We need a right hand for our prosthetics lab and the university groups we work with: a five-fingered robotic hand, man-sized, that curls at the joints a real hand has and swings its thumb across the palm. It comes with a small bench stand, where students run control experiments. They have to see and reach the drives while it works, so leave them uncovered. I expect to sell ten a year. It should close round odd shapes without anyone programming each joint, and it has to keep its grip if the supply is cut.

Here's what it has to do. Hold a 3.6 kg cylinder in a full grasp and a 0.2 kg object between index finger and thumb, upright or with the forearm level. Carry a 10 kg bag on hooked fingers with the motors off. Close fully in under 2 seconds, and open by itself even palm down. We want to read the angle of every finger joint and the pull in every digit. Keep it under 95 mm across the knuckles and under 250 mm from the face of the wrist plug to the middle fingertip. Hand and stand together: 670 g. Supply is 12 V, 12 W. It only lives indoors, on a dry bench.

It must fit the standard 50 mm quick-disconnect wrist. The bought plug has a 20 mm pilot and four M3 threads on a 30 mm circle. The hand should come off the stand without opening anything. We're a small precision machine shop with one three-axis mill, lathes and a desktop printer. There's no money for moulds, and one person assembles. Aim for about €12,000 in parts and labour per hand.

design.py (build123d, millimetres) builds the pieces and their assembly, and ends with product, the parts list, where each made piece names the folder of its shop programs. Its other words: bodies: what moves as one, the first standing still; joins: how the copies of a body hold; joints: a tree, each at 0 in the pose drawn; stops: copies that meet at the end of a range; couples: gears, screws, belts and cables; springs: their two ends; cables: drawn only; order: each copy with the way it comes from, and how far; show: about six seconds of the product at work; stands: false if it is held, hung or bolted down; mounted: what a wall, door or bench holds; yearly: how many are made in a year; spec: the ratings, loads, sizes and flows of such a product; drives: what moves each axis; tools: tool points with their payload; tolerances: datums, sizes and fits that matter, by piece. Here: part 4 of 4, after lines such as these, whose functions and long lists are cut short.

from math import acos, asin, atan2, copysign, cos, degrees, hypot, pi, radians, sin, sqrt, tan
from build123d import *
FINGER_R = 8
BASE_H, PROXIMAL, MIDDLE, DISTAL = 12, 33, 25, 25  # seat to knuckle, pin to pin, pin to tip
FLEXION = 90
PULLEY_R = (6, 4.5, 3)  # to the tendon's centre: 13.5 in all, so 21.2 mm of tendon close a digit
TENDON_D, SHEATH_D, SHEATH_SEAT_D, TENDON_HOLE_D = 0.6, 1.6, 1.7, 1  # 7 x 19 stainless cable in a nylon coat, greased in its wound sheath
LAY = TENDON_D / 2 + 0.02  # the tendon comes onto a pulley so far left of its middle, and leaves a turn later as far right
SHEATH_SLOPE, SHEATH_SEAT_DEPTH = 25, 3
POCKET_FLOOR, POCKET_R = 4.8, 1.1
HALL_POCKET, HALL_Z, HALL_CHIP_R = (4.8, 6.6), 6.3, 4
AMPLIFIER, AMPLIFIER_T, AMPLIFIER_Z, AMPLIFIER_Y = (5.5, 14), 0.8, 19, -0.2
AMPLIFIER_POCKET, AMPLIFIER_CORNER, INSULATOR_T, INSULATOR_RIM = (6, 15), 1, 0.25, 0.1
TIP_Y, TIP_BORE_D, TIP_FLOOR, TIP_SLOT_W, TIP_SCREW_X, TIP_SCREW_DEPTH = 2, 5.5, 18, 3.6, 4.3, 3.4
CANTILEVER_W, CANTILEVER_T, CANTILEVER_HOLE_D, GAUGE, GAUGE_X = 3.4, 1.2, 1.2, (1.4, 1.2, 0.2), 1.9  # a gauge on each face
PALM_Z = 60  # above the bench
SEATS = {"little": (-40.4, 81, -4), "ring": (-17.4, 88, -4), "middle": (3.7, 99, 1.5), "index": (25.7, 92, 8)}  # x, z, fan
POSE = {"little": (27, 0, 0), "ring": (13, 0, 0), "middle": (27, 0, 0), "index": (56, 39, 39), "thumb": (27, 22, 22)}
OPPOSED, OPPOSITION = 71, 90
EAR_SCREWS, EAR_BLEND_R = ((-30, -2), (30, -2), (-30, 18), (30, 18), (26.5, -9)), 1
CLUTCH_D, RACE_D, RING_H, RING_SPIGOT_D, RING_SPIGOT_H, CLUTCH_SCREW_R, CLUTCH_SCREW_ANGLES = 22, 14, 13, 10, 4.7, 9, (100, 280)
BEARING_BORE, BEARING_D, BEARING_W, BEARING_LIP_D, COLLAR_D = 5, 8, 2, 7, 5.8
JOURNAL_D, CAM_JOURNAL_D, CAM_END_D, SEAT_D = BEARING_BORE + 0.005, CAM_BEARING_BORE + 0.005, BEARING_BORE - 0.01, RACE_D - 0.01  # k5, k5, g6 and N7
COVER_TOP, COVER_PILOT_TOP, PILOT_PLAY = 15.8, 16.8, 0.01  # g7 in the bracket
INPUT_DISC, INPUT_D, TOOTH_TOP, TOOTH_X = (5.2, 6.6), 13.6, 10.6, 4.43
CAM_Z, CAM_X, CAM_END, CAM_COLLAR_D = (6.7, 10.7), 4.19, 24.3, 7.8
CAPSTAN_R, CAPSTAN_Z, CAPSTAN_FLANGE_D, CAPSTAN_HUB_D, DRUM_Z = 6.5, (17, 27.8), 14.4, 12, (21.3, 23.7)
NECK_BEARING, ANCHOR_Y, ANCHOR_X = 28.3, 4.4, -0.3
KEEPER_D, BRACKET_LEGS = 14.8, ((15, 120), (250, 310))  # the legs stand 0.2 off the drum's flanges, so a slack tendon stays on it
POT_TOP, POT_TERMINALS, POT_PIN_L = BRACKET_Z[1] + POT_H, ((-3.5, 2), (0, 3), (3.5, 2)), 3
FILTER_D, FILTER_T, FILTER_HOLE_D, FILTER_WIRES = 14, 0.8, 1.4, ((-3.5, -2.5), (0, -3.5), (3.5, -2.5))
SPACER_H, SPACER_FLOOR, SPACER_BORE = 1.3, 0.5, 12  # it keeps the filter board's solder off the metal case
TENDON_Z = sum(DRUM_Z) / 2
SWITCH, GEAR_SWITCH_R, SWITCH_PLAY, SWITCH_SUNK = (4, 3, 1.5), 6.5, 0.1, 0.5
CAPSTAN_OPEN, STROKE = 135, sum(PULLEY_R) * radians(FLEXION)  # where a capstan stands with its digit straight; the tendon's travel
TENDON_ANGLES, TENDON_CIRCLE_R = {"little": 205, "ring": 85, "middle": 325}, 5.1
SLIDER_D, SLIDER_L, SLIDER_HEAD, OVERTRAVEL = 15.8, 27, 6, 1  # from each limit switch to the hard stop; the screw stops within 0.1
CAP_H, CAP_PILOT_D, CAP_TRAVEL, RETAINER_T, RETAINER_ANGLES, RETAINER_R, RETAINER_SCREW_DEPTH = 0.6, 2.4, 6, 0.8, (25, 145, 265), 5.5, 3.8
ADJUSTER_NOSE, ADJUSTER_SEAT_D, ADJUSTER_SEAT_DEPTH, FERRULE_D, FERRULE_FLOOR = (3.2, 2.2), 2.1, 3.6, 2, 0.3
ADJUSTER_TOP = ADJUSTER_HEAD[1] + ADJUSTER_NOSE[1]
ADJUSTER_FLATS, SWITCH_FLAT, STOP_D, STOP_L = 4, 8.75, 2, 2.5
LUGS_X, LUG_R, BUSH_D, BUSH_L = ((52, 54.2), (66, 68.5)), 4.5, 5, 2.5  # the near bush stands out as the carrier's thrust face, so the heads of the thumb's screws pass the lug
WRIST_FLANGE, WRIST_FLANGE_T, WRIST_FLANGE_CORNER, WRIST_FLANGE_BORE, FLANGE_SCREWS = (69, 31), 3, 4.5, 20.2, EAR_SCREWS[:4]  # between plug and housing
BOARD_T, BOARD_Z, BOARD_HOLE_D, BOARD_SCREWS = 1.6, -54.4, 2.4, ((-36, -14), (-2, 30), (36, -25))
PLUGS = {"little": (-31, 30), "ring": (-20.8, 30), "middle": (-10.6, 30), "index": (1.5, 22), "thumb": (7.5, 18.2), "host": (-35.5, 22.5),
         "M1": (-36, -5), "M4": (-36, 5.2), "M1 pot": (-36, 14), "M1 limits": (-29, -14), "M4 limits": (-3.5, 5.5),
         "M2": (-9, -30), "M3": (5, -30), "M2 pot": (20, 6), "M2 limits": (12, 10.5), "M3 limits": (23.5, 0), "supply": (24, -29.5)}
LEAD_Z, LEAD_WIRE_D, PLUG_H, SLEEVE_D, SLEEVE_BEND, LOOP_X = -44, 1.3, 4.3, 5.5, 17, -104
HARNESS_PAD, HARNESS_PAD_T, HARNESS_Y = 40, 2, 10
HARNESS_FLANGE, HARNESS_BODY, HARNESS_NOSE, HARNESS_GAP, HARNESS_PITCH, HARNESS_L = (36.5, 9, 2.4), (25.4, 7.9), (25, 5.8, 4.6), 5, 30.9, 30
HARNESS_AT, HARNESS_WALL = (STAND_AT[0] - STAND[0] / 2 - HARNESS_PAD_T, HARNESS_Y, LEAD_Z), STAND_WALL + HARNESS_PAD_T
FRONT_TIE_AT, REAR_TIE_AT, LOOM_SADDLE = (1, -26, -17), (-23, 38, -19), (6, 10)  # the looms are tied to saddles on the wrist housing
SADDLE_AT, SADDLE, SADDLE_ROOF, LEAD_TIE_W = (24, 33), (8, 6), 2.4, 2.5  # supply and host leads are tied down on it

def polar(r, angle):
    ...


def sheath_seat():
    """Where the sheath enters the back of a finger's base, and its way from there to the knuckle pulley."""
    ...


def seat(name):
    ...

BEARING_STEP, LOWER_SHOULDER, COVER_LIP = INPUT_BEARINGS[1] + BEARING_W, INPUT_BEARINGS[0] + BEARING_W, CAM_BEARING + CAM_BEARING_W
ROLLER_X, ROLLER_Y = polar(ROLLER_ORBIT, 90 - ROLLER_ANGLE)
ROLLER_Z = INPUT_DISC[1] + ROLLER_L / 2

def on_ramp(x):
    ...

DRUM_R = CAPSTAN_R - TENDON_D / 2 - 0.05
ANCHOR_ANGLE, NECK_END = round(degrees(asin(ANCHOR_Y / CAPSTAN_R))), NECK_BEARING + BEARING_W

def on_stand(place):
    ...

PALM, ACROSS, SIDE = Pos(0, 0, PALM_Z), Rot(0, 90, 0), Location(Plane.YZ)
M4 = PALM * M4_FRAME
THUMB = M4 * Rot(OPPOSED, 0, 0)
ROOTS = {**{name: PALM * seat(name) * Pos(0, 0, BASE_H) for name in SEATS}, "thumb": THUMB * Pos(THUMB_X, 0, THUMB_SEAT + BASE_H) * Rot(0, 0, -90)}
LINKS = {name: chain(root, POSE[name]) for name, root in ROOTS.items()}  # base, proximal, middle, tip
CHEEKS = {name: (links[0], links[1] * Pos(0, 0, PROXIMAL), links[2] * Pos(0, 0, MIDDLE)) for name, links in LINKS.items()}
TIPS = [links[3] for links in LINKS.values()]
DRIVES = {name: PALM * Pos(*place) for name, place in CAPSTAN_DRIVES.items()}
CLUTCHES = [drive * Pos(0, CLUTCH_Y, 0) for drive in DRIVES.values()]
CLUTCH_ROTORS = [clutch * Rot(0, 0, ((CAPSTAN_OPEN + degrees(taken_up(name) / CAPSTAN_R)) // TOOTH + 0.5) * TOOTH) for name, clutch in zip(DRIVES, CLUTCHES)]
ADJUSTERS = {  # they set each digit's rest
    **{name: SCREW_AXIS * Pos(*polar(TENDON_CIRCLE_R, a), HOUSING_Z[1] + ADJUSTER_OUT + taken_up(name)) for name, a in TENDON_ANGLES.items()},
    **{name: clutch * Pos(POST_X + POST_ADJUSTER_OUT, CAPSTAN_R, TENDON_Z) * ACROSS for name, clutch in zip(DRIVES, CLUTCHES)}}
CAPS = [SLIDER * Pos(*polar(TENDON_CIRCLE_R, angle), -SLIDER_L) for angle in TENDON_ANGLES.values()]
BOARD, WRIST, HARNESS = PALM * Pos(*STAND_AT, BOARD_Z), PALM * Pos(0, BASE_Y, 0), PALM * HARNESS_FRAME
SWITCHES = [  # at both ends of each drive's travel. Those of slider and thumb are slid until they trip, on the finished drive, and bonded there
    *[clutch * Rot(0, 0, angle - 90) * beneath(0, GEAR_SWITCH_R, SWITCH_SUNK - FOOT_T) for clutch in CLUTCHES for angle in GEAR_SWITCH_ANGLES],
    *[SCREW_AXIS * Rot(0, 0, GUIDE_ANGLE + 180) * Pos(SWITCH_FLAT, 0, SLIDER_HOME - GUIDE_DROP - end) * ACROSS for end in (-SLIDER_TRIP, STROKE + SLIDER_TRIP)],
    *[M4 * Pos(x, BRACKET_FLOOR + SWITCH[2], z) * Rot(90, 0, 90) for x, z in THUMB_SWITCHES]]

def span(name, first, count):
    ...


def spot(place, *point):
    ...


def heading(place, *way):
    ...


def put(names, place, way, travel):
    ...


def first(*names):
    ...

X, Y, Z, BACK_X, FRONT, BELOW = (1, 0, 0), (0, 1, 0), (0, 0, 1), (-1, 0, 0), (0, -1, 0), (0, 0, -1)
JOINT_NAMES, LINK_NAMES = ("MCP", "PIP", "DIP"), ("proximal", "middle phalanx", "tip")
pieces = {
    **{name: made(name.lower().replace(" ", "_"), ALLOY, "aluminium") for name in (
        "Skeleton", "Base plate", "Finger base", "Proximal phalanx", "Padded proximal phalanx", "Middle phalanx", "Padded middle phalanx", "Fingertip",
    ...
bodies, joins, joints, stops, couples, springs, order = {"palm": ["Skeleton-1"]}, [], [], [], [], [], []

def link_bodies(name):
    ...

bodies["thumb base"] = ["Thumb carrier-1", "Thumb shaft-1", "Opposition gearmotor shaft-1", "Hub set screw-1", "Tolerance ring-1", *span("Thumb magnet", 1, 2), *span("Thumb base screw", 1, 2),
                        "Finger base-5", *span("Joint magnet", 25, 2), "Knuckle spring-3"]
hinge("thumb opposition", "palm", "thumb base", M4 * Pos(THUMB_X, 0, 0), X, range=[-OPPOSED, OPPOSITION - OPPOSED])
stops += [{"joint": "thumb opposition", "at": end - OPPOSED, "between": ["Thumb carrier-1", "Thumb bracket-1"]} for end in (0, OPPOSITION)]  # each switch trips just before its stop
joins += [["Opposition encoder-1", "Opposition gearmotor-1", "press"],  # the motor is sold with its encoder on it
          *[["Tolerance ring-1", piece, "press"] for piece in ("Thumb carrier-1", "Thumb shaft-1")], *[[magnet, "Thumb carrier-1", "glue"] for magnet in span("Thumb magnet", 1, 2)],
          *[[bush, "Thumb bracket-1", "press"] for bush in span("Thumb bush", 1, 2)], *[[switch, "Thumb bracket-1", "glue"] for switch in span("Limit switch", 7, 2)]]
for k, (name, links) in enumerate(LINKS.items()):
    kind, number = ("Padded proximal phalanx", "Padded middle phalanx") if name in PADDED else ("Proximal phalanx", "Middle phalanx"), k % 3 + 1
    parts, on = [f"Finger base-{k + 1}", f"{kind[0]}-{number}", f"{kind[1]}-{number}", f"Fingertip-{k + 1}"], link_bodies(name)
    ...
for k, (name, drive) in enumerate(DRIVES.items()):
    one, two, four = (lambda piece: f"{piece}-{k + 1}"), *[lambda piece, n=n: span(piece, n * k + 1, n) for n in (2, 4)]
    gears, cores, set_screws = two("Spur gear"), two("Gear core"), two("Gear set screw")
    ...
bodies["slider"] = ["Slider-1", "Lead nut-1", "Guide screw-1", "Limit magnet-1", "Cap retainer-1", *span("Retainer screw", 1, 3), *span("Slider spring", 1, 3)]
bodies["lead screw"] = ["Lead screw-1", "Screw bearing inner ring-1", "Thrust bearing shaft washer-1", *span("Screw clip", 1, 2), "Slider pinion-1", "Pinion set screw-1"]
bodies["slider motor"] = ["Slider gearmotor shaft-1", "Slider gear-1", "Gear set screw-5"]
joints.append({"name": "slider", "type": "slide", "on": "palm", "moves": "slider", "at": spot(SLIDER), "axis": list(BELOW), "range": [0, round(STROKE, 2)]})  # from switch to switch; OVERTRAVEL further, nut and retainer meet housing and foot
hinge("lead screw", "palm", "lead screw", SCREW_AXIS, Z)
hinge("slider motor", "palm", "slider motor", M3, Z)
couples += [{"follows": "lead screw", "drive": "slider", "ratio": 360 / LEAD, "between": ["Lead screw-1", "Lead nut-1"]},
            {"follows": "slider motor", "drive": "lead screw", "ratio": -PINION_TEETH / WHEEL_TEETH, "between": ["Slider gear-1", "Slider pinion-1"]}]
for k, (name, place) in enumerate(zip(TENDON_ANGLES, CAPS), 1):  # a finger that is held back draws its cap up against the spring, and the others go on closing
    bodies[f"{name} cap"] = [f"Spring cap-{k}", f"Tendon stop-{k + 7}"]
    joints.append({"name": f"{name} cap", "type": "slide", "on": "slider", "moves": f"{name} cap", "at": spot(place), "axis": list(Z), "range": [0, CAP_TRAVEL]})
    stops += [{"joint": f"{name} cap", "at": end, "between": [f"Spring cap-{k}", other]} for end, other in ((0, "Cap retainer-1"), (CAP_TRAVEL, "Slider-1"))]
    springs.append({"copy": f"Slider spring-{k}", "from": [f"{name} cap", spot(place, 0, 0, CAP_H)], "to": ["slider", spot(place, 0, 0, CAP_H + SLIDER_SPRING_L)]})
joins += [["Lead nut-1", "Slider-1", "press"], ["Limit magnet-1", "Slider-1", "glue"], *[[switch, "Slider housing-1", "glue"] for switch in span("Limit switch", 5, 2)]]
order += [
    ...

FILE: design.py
    {"group": "skeleton", "steps": [
        first("Skeleton-1"),
        *[step for k, name in enumerate(SEATS) for step in (put(f"@{name}", seat(name), Z, 6), put(span("Finger base screw", 2 * k + 1, 2), seat(name), BELOW, 10))],
        put("@thumb bracket", PALM, FRONT, 8), put(span("Thumb bracket screw", 1, 3), PALM, FRONT, 20),
        put("@thumb", PALM, FRONT, 60), put("Thumb shaft-1", M4, BACK_X, 32),
        put(["Opposition gearmotor-1", "Opposition gearmotor shaft-1"], M4, BACK_X, 16), put("Opposition encoder-1", M4, BACK_X, 5), put("Hub set screw-1", THUMB, Z, 8), put("Collar screw-1", M4, Z, 8),
        put(span("Limit switch", 7, 2), M4, Z, 10), put("@index drive", PALM, BELOW, 56), put(span("Drive screw", 3, 2), PALM, Y, 24)]},
    {"group": "wrist", "steps": [first("Wrist plug-1"), put("Wrist flange-1", PALM, Z, 6), put(span("Plug screw", 1, 4), PALM, Z, 10)]},
    {"group": "hand", "steps": [
        first("Wrist housing-1"), put(span("Threaded insert", 1, 5), PALM, Z, 8), put(span("Threaded insert", 6, 4), PALM, BELOW, 8),
        put("@base", PALM, Z, 18), put(span("Base plate screw", 1, 5), PALM, Z, 14),
        {"put": ["@skeleton"], "path": [[0, 0, 3], [0, 130, 0]]}, put(span("Skeleton screw", 1, 3), PALM, BELOW, 32), put("@wrist", PALM, BELOW, 4), put(span("Flange screw", 1, 4), PALM, BELOW, 10),
        put("@thumb drive", PALM, BACK_X, 34), put(span("Drive screw", 1, 2), PALM, Y, 24), *[{"put": [tie], "in_place": "tied"} for name in ("Cable tie", "Loom tie") for tie in span(name, 1, 2)]]},
    {"group": "lid", "steps": [first("Stand lid-1"), put("Wrist socket-1", PALM, Z, 6), put(span("Socket screw", 1, 3), PALM, BELOW, 10)]},
    first("Stand tray-1"), put(span("Threaded insert", 10, 4), PALM, Z, 8), put("Harness socket-1", HARNESS, Z, 8), put(span("Jack nut", 1, 2), HARNESS, BELOW, 4),
    put("Main board-1", PALM, Z, 18), put(span("Board screw", 1, 3), PALM, Z, 22),
    # The socket's leads are plugged into the board, and the stand is closed. The hand then comes and goes with its wrist and its one plug
    {"put": ["Lead tie-1"], "in_place": "tied"}, put("@lid", PALM, Z, 6), put(span("Lid screw", 1, 4), PALM, Z, 10), put("@hand", PALM, Z, 8), {"put": ["Wire tie-1"], "in_place": "tied"},
    put("Harness plug-1", HARNESS, Z, 8), put(span("Jack screw", 1, 2), HARNESS, Z, 28)]
joins += [[f"Threaded insert-{k}", "Wrist housing-1" if k <= len(EAR_SCREWS + FLANGE_SCREWS) else "Stand tray-1", "press"] for k in range(1, 14)]  # knurled, and melted in
joins += [["Lead tie-1", "Stand tray-1", "tie"], *[[tie, "Wrist housing-1", "tie"] for tie in span("Loom tie", 1, 2)]]


# ---- cables
def through(body, place, *stations):
    return [[body, spot(place, *point), heading(place, *Vector(way).normalized())] for point, way in stations]


def bends(corners, r, body="palm", place=PALM):
    """Straight runs from corner to corner, each corner rounded to r, or to its fourth number."""
    points, stations = [Vector(c[:3]) for c in corners], []
    for a, b, c, corner in zip(points, points[1:], points[2:], corners[1:]):
        come, go = (b - a).normalized(), (c - b).normalized()
        cut = (*corner, r)[3] * tan(radians(come.get_angle(go)) / 2)
        stations += [(b - come * cut, come), (b + go * cut, go)]
    stations = [(points[0], points[1] - points[0]), *stations, (points[-1], points[-1] - points[-2])]
    return through(body, place, *[(tuple(p), tuple(w)) for k, (p, w) in enumerate(stations) if not k or (p - stations[k - 1][0]).length > 0.3])


def in_palm(place, *point):
    return tuple((PALM.inverse() * place * Pos(*point)).position)


def round_pulley(body, place, r, *stations):
    """Points (x, angle from the back toward the tip) on a pulley that the tendon goes round."""
    return through(body, place, *[((x, *polar(r, a)), (0, *polar(1, a - 90))) for x, a in stations])


def tendon_in_digit(name):
    """It makes a whole turn round each pulley, so that it stays in the groove however far the joint is bent."""
    on, links, (_, way, on_pulley) = link_bodies(name), LINKS[name], sheath_seat()
    route = through(on[0], links[0], (tuple(on_pulley), tuple(way)))
    for j, leaves in enumerate((180, 180, 168)):
        route += round_pulley(on[j], CHEEKS[name][j], PULLEY_R[j], (-LAY, 180), (-LAY, 110), (-LAY / 2, 40))
        route += round_pulley(on[j + 1], links[j + 1], PULLEY_R[j], (LAY / 2, 300), (LAY, 240), (LAY, leaves))
    return route + through(on[3], links[3], ((0, TIP_Y, TIP_FLOOR), Z), ((0, TIP_Y, TIP_FLOOR + CANTILEVER_T + STOP_L), Z))


def sheath(name):
    mouth, way, _ = sheath_seat()
    seated, outside = (in_palm(ROOTS[name], *(mouth + way * k)) for k in (SHEATH_SEAT_DEPTH - 0.2, -SHEATH_RUNS[name][0]))
    start, lead = (in_palm(ADJUSTERS[name], 0, 0, ADJUSTER_TOP + z) for z in (FERRULE_FLOOR - ADJUSTER_SEAT_DEPTH, SHEATH_RUNS[name][1]))
    route = bends([start, lead, *SHEATH_RUNS[name][2:], outside, seated], SHEATH_BEND)
    return route[:-2] + [[link_bodies(name)[0], *station[1:]] for station in route[-2:]]


def tendon(name):
    if name in DRIVES:
        k = list(DRIVES).index(name)
        wrap = [((*polar(CAPSTAN_R, a), TENDON_Z), (*polar(1, a - 90), 0)) for a in range(ANCHOR_ANGLE - 25, 90 - CAPSTAN_OPEN, -30)]
        route = through(f"{name} capstan", CLUTCH_ROTORS[k], *[((x, ANCHOR_Y, TENDON_Z), X) for x in (ANCHOR_X - STOP_L, DRUM_R / 2)], *wrap) + through("palm", CLUTCHES[k], ((0, CAPSTAN_R, TENDON_Z), X))
    else:
        place = CAPS[list(TENDON_ANGLES).index(name)]
        route = through(f"{name} cap", place, ((0, 0, -STOP_L), Z), ((0, 0, CAP_H), Z)) + through("slider", place, ((0, 0, SLIDER_L), Z))
    return route + sheath(name) + tendon_in_digit(name)


# How far each sheath runs straight out of its finger's base and out of its adjuster, then its corners behind the skeleton
SHEATH_BEND = 6
SHEATH_RUNS = {"little": (10, 6.3), "ring": (9, 3), "middle": (9, 3), "index": (9, 7.5, (29, 20, 52)), "thumb": (9, 4, (-2, 33.5, 30), (43, 33.5, 23), (52, 6, 19))}


def sleeve(*corners):
    return [(*corner, SLEEVE_BEND) for corner in corners]


def into_harness(x, r):
    return [(x, HARNESS_Y, LEAD_Z, r), in_palm(HARNESS, 0, 0, HARNESS_L)]


def loop(start, y, z):
    """A loom runs out to the left, toward y and z, and comes back into the harness plug: so it has slack enough to lift the hand off."""
    return sleeve(*start, (LOOP_X, y, z)) + into_harness(LOOP_X, SLEEVE_BEND)


def to_plug(name):
    return [(*on_stand(PLUGS[name]), LEAD_Z, 4), (*on_stand(PLUGS[name]), BOARD_Z + BOARD_T + PLUG_H)]


def socket_lead(name):
    """From the back of the harness socket to a plug on the board."""
    y, reach = on_stand(PLUGS[name])[1], HARNESS_BODY[0] / 2 - 3
    return wire(0.9, "grey", [(HARNESS_AT[0] + HARNESS_WALL, min(max(y, HARNESS_Y - reach), HARNESS_Y + reach), LEAD_Z), *to_plug(name)])


def wire(d, finish, corners, lead_in=()):
    return {"d": d, "finish": f"{finish} plastic", "through": [*lead_in, *bends(corners, 3 * d + 0.1)]}


def ribbon(corners, steps):
    """Six strands, the last one red. steps go from strand to strand at each corner; the last step holds for the rest."""
    steps = steps + steps[-1:] * len(corners)
    return [wire(0.9, "#b02028" if k == 5 else "#9a9688", [(*(Vector(c[:3]) + Vector(s) * (k - 2.5)), *c[3:]) for c, s in zip(corners, steps)]) for k in range(6)]


def digit_wires(name):
    """They go from board to board in the side channel and cross each joint on its axis, so bending doesn't stretch them."""
    on, links = link_bodies(name), LINKS[name]
    top, board, pads, amplifier_pads = TIP_FLOOR + CANTILEVER_T, POCKET_FLOOR + AMPLIFIER_T, HALL_Z + 2, AMPLIFIER_Z - 5.7
    amplifier_top, beside = board + INSULATOR_T, TIP_Y + CANTILEVER_W / 2 + 0.4

    def leave(j, y, z=pads):
        return bends([(board, y, z), (WIRE_X, y, z - 2), (WIRE_X, y, z - 5)], 1.5, on[j], links[j])

    def arrive(j, y, start, z=pads, x=board):
        return bends([(WIRE_X, y, start), (WIRE_X, y, z + 2), (x, y, z)], 1.5, on[j], links[j])

    gauge = bends([(GAUGE_X, TIP_Y, top + 0.2), (GAUGE_X, TIP_Y, top + 2), (6.6, TIP_Y, top + 2), (6.6, TIP_Y, 14), (WIRE_X, -1, 10), (WIRE_X, -1, 3)], 0.9, on[3], links[3])
    gauge += through(on[2], links[2], *[((WIRE_X, -1, z), BELOW) for z in (MIDDLE - 3, 3)]) + arrive(1, -1.8, PROXIMAL - 3, amplifier_pads, amplifier_top)
    under = bends([(GAUGE_X, TIP_Y, TIP_FLOOR - GAUGE[2]), (0.6, beside, TIP_FLOOR - 1), (0.6, beside, top + 0.8), (GAUGE_X, TIP_Y, top + GAUGE[2])], 0.6, on[3], links[3])
    amplifier = bends([(amplifier_top, 1.4, amplifier_pads), (WIRE_X, 1.4, (amplifier_pads + pads) / 2), (board, 1.3, pads)], 1, on[1], links[1])
    leads = ((0.3, gauge), (0.2, under), (0.3, amplifier), (0.5, leave(3, 0) + arrive(2, 0, MIDDLE - 3)), (0.5, leave(2, 0) + arrive(1, 0, PROXIMAL - 3)))
    trunk = leave(1, 0) + through(on[0], links[0], ((WIRE_X, 0, -3), BELOW), ((WIRE_X + 1.4, 2.4, 2.4 - BASE_H), (1, 2, -1)))
    if name == "thumb":  # it leaves the thumb over the end of the opposition axis
        trunk += through(on[0], THUMB, ((LUGS_X[1][1] + 1.3, -6, 3), (1, 1, -1))) + through("palm", M4, ((LUGS_X[1][1] + 3, 0, 0), (0, 1, 1)))
    return [wire(0.9, "#6b3a22", [*WIRE_RUNS[name], *REAR_LOOM], trunk), *[{"d": d, "finish": "#6b3a22 plastic", "through": lead} for d, lead in leads]]


def terminals(k):
    return [in_palm(CLUTCHES[k], *place, POT_TOP + SPACER_H + FILTER_T) for place in FILTER_WIRES]


def switch_lead(k, corners, d=0.7):
    """From a groove it leaves along the groove, and from the slider's housing square to it."""
    start, way = ((0, -SWITCH[1] / 2, 1), (0, -6, 0)) if k < 4 else ((0, 0, SWITCH[2]), None) if k < 6 else ((SWITCH[0] / 2, 0, 0.8), (9, 0, 0))
    return wire(d, "#a01818", [in_palm(SWITCHES[k], *start), *([in_palm(SWITCHES[k], *(Vector(start) + way))] if way else []), *corners])


WIRE_X = 7.3
WIRE_RUNS = {"little": [(-30, 8, 84), (-29, 14, 83), (-23, 14, 70), (-23, 14, 8), (-24, 36, 7)], "ring": [(-7.5, 8, 91), (-8, 13.5, 90.5), (-21.6, 13.5, 76), (-21.6, 14, 8), (-21.6, 36, 7)],
             "middle": [(13.5, 8, 101), (14, 13, 100), (25, 13, 76), (34, 14, 45), (35, 15, 8), (20, 44, 6)], "index": [(35.5, 8, 93), (34, 13, 91), (27, 13, 76), (35.5, 14, 45), (36.5, 15, 8), (22, 44, 6)],
             "thumb": [(49.8, 2, 31.5), (49.5, 11.5, 30), (40, 14, 20), (37, 24, 7), (24, 44, 6)]}
BEFORE_TIE, BEHIND_TIE, UNDER_TIE = (7, *REAR_TIE_AT[1:]), (REAR_TIE_AT[0] - 9, *REAR_TIE_AT[1:]), (*FRONT_TIE_AT[:2], FRONT_TIE_AT[2] - SLEEVE_BEND)
LOOMS = {"M1": loop([(-45.8, 34, 36)], 30, 3), "M1 limits": loop([(-55, 26, 12.5)], 24, 5), "M2": loop([REAR_TIE_AT, BEHIND_TIE, (-42.5, 37, -7.5)], 37, -2.5),
         "M4": loop([(-0.4, 12.5, 84), (1.8, 13, 57), (9, 38, 42), BEFORE_TIE, BEHIND_TIE, (-45, 39, -25)], 42, -24), "M3": loop([(-2.7, -22.5, 4), (*FRONT_TIE_AT[:2], -10), UNDER_TIE], -23, -30)}
REAR_LOOM = [(7.7, 38, 3), *LOOMS["M4"][3:]]  # the leads behind the palm join M4's loom before its tie; M2's leaves it again behind the tie

# Rails, from the bench supply through the "supply" plug of the main board:
#   12 V, 2 A: two TB6612 double bridges (1.2 A a channel), each motor through its own shunt, by which its controller limits the torque
#   6 V, 0.4 A: four 5 V regulators, for the master and, switched, for the finger sensors, the drive sensors and the two motor controllers.
# M1 (thumb, 0.3 A) and M4 (opposition, 0.1 A) hang on the first bridge and controller, M2 (index, 0.3 A) and M3 (slider, 0.6 A) on the second.
# The harness plug takes the motors on 8 ways, their encoders on 8, the limit switches on 8, the potentiometers on 2, the digits on 20, the two sensor rails on 2 and ground on 3.
# From its socket, each motor with its encoder goes to the board's plug of its name, the potentiometers to "M1 pot" and "M2 pot",
# the limit switches to the four "limits" plugs, and a digit's three angles and its tension to the plug of that digit.
# "host" is RS232. The clutches and the screw hold without power, so there is no brake output; the hand has no stop button.
cables = [
    *[{"d": TENDON_D, "finish": "stainless steel", "through": tendon(name)} for name in LINKS],
    *[{"d": SHEATH_D, "finish": "steel", "through": sheath(name)} for name in LINKS],
    *[cable for name in LINKS for cable in digit_wires(name)],
    *[{"d": SLEEVE_D, "finish": "black rubber", "through": bends(corners, SLEEVE_BEND)} for corners in LOOMS.values()],
    *[{"d": d, "finish": finish, "through": bends(ends, 0)} for d, finish, ends in (  # heat-shrink boots
        (4.8, "#c8c0a8 plastic", [(-51.5, 26, 13), (-57, 26, 12.2)]), (4.5, "grey plastic", [(-2.4, -1.5, 86.3), (-0.6, 11, 85.5)]),
        (7.5, "black rubber", [in_palm(HARNESS, 0, 0, HARNESS_L + out) for out in (6, 0)]))],
    *[socket_lead(name) for name in PLUGS if name not in ("supply", "host")],
    *ribbon([(-39, 2, 72.4), (-39, 5, 73.9), (-39, 15.5, 73.9), (-46.5, 17.5, 77), (-45.5, 15.5, 87.5, 3.6), (-55.5, 15, 85, 8), (-59, 17, 68, 30), (-51, 28, 45, 20), (-43, 34.5, 37.6, 3), *LOOMS["M1"][1:]],
            [(-0.9, 0, 0)] * 2 + [(-0.85, -0.3, 0), (-0.3, 0.3, 0), (0, 0.9, 0), (-0.3, 0.8, 0.2), (-0.55, 0.7, 0), (-0.55, 0.7, 0), (0, 0.6, 0)]),
    *ribbon([(-14, -8, 49.8), (-19.5, -12.5, 51.3, 4), (-26, -13.5, 43, 9), (-11.7, -17, 20.6, 60), *LOOMS["M3"]],
            [(0.7, -0.55, 0), (0.7, -0.55, -0.1), (0.6, -0.65, 0), (0.75, -0.1, 0.5), (0.7, 0, 0.15), (0.7, 0, 0), (0.5, 0, -0.5), (0, 0, -0.7)]),
    wire(1.3, "black", [(8.2, 2.8, 46.5), (2.6, 5, 46.5), (0.4, 14, 41), (0.4, 14, 9), (-1, 37, 7), *REAR_LOOM[:2], *LOOMS["M2"][1:]]),
    wire(1.3, "grey", [in_palm(M4, 0, 0, 0), in_palm(M4, -3.5, 1.5, 0), (-0.8, 3, 86), (-0.4, 12.5, 88), *LOOMS["M4"][1:]]),
    *[wire(0.7, "#a01818", [at, (*at[:2], 70 + k / 2), (-41 - k, 36, 70), (-44 - k, 36, 47.2 + 0.6 * k), (-66, 36, 47 + 0.6 * k, 20), (-84 + 3 * k, 34, 24, 30), *into_harness(-96, 8)])
      for k, at in enumerate(terminals(0))],
    *[wire(0.7, "#a01818", [at, (at[0] - 0.5, at[1], 51 + 2 * k, 2.2 + k), (4, 21, 53 + k), (7, 30, 45.5), (8.7, 38, 34, 8), *LOOMS["M4"][3:]]) for k, at in enumerate(terminals(1))],
    switch_lead(0, [(-53.5, 26, 12.8), *LOOMS["M1 limits"][1:]]),
    switch_lead(1, [(-38, 37, 16), (-50, 27.5, 13.5), *LOOMS["M1 limits"]]),
    switch_lead(2, [(1, 42, -7.5), (-12, *REAR_TIE_AT[1:]), *LOOMS["M4"][4:]]),
    switch_lead(3, [(20, 42, -7.5), (-12, *REAR_TIE_AT[1:]), *LOOMS["M4"][4:]]),
    *[switch_lead(4 + k, [(-4, 26.5, 53 - 22 * k), (-10, 28 + k, 22), (-30, 35, 23), (-46 + k, 35, 21, 15), (-58.6 + 2 * k, 33, 5, 30), (-80 + 3 * k, 30, -22, 15), *into_harness(-98, 6)])
      for k in range(2)],
    *[switch_lead(6 + k, [(49 + 3 * k, 12, 47 - 3 * k), (42 + k, 16, 20), (40 + k, 26, 7), (26 + k, 44, 6), *REAR_LOOM], 0.5) for k in range(2)],
    *[wire(LEAD_WIRE_D, finish, [(x, 80, 0.7 - PALM_Z), (x, 66, 0.7 - PALM_Z), (x, 52, LEAD_Z), (x, 25, LEAD_Z), *[(c[0] + dx, *c[1:]) for c in to_plug(name)]])
      for name, x, dx, finish in (("supply", SADDLE_AT[0], -1, "#a01818"), ("supply", SADDLE_AT[0] + 2, 1, "black"), ("host", SADDLE_AT[0] - 2, 0, "grey"))],
]

FIST_MIDDLE = 86  # here the middle finger lies on the palm, and its spring in the slider takes the rest of the stroke
for name in LINKS:
    source = f"{name} capstan" if name in DRIVES else "slider"
    opened, closed = next(j["range"] for j in joints if j["name"] == source)
    for joint, bent in zip(JOINT_NAMES, POSE[name]):
        ratio = min(((FIST_MIDDLE if name == "middle" else FLEXION) - bent) / closed, bent / -opened if opened else FLEXION)
        couples.append({"follows": f"{name} {joint}", "drive": source, "ratio": round(ratio, 4), "cable": True})

CAM_FACES = [*[(a, b, on_ramp(ROLLER_X)) for a in (-1, 1) for b in (-1, 1)], *[(a, 1, (CAM_X, 0)) for a in (-1, 1)]]  # a point on each ramp and flat
LET_GO = {joint["name"]: round(joint["range"][0] + 1) for joint in joints if joint["name"].endswith("capstan")}

product = {
    "name": "Five-finger prosthetic robot hand",
    "yearly": 10,
    "pieces": pieces, "bodies": bodies, "joins": joins, "joints": joints, "stops": stops, "couples": couples, "springs": springs, "cables": cables, "order": order,
    "drives": [  # none has a brake on its motor: the roller clutches and the self-locking screw hold without power
        *[{"joint": f"{name} capstan", "by": [f"Capstan gearmotor-{k}", f"Capstan gearmotor shaft-{k}"], "rated": 0.2, "peak": 0.29, "speed": 130, "brake": True} for k, name in enumerate(DRIVES, 1)],
        {"joint": "slider", "by": ["Slider gearmotor-1", "Slider gearmotor shaft-1"], "rated": 40, "peak": 80, "speed": 14, "brake": True},
        {"joint": "thumb opposition", "by": ["Opposition gearmotor-1", "Opposition gearmotor shaft-1"], "rated": 0.1, "peak": 0.2, "speed": 70}],
    "tools": [{"on": "Proximal phalanx-3", "at": spot(LINKS["middle"][1], 0, -FINGER_R, 16), "payload_kg": 3.6},  # a power grasp, which the palm and five digits share
              {"on": "Fingertip-4", "at": spot(TIPS[3], 0, -FINGER_R, DISTAL - FINGER_R), "payload_kg": 0.2}],  # a pinch
    "tolerances": {"Clutch ring": {"features": [{"at": [0, RACE_D / 2, sum(CAM_Z) / 2], "size": "H5", "ra": 0.2}]},
                   "Clutch cover": {"features": [{"at": [0, (KEEPER_D - PILOT_PLAY) / 2, COVER_TOP + 0.5], "size": [-0.014, 0.004]}, {"at": [0, SEAT_D / 2, COVER_LIP - 0.5], "position": 0.02}]},
                   "Clutch input shaft": {"features": [{"at": [side * TOOTH_X, 0, ROLLER_Z], "place": 0.01} for side in (-1, 1)]},
                   "Potentiometer bracket": {"features": [{"at": [0, KEEPER_D / 2, COVER_TOP + 0.5], "size": "H7"}, {"at": [0, BEARING_D / 2, NECK_BEARING + BEARING_W / 2], "position": 0.02}]},
                   "Clutch cam": {"features": [{"at": [round(a * x, 3), round(b * y, 3), ROLLER_Z], "place": 0.005} for a, b, (x, y) in CAM_FACES]}},
    "show": [{"move": LET_GO, "seconds": 0.8},
             {"move": {"thumb opposition": -OPPOSED, "slider": 17}, "seconds": 1.3},
             {"move": {"index capstan": 52, "thumb capstan": 8}, "seconds": 1.1},
             {"move": {**LET_GO, "slider": 0}, "seconds": 1.3},
             {"move": {"thumb opposition": 0}, "seconds": 1.1},
             {"move": {"index capstan": 0, "thumb capstan": 0}, "seconds": 0.8}],
    "stands": False, "mounted": ["Stand tray-1"],  # by four M4 screws through its ears
    "spec": {"grams": 530 + 140, "volts": 12, "watts": 12},  # the hand, and an estimate for its stand
}
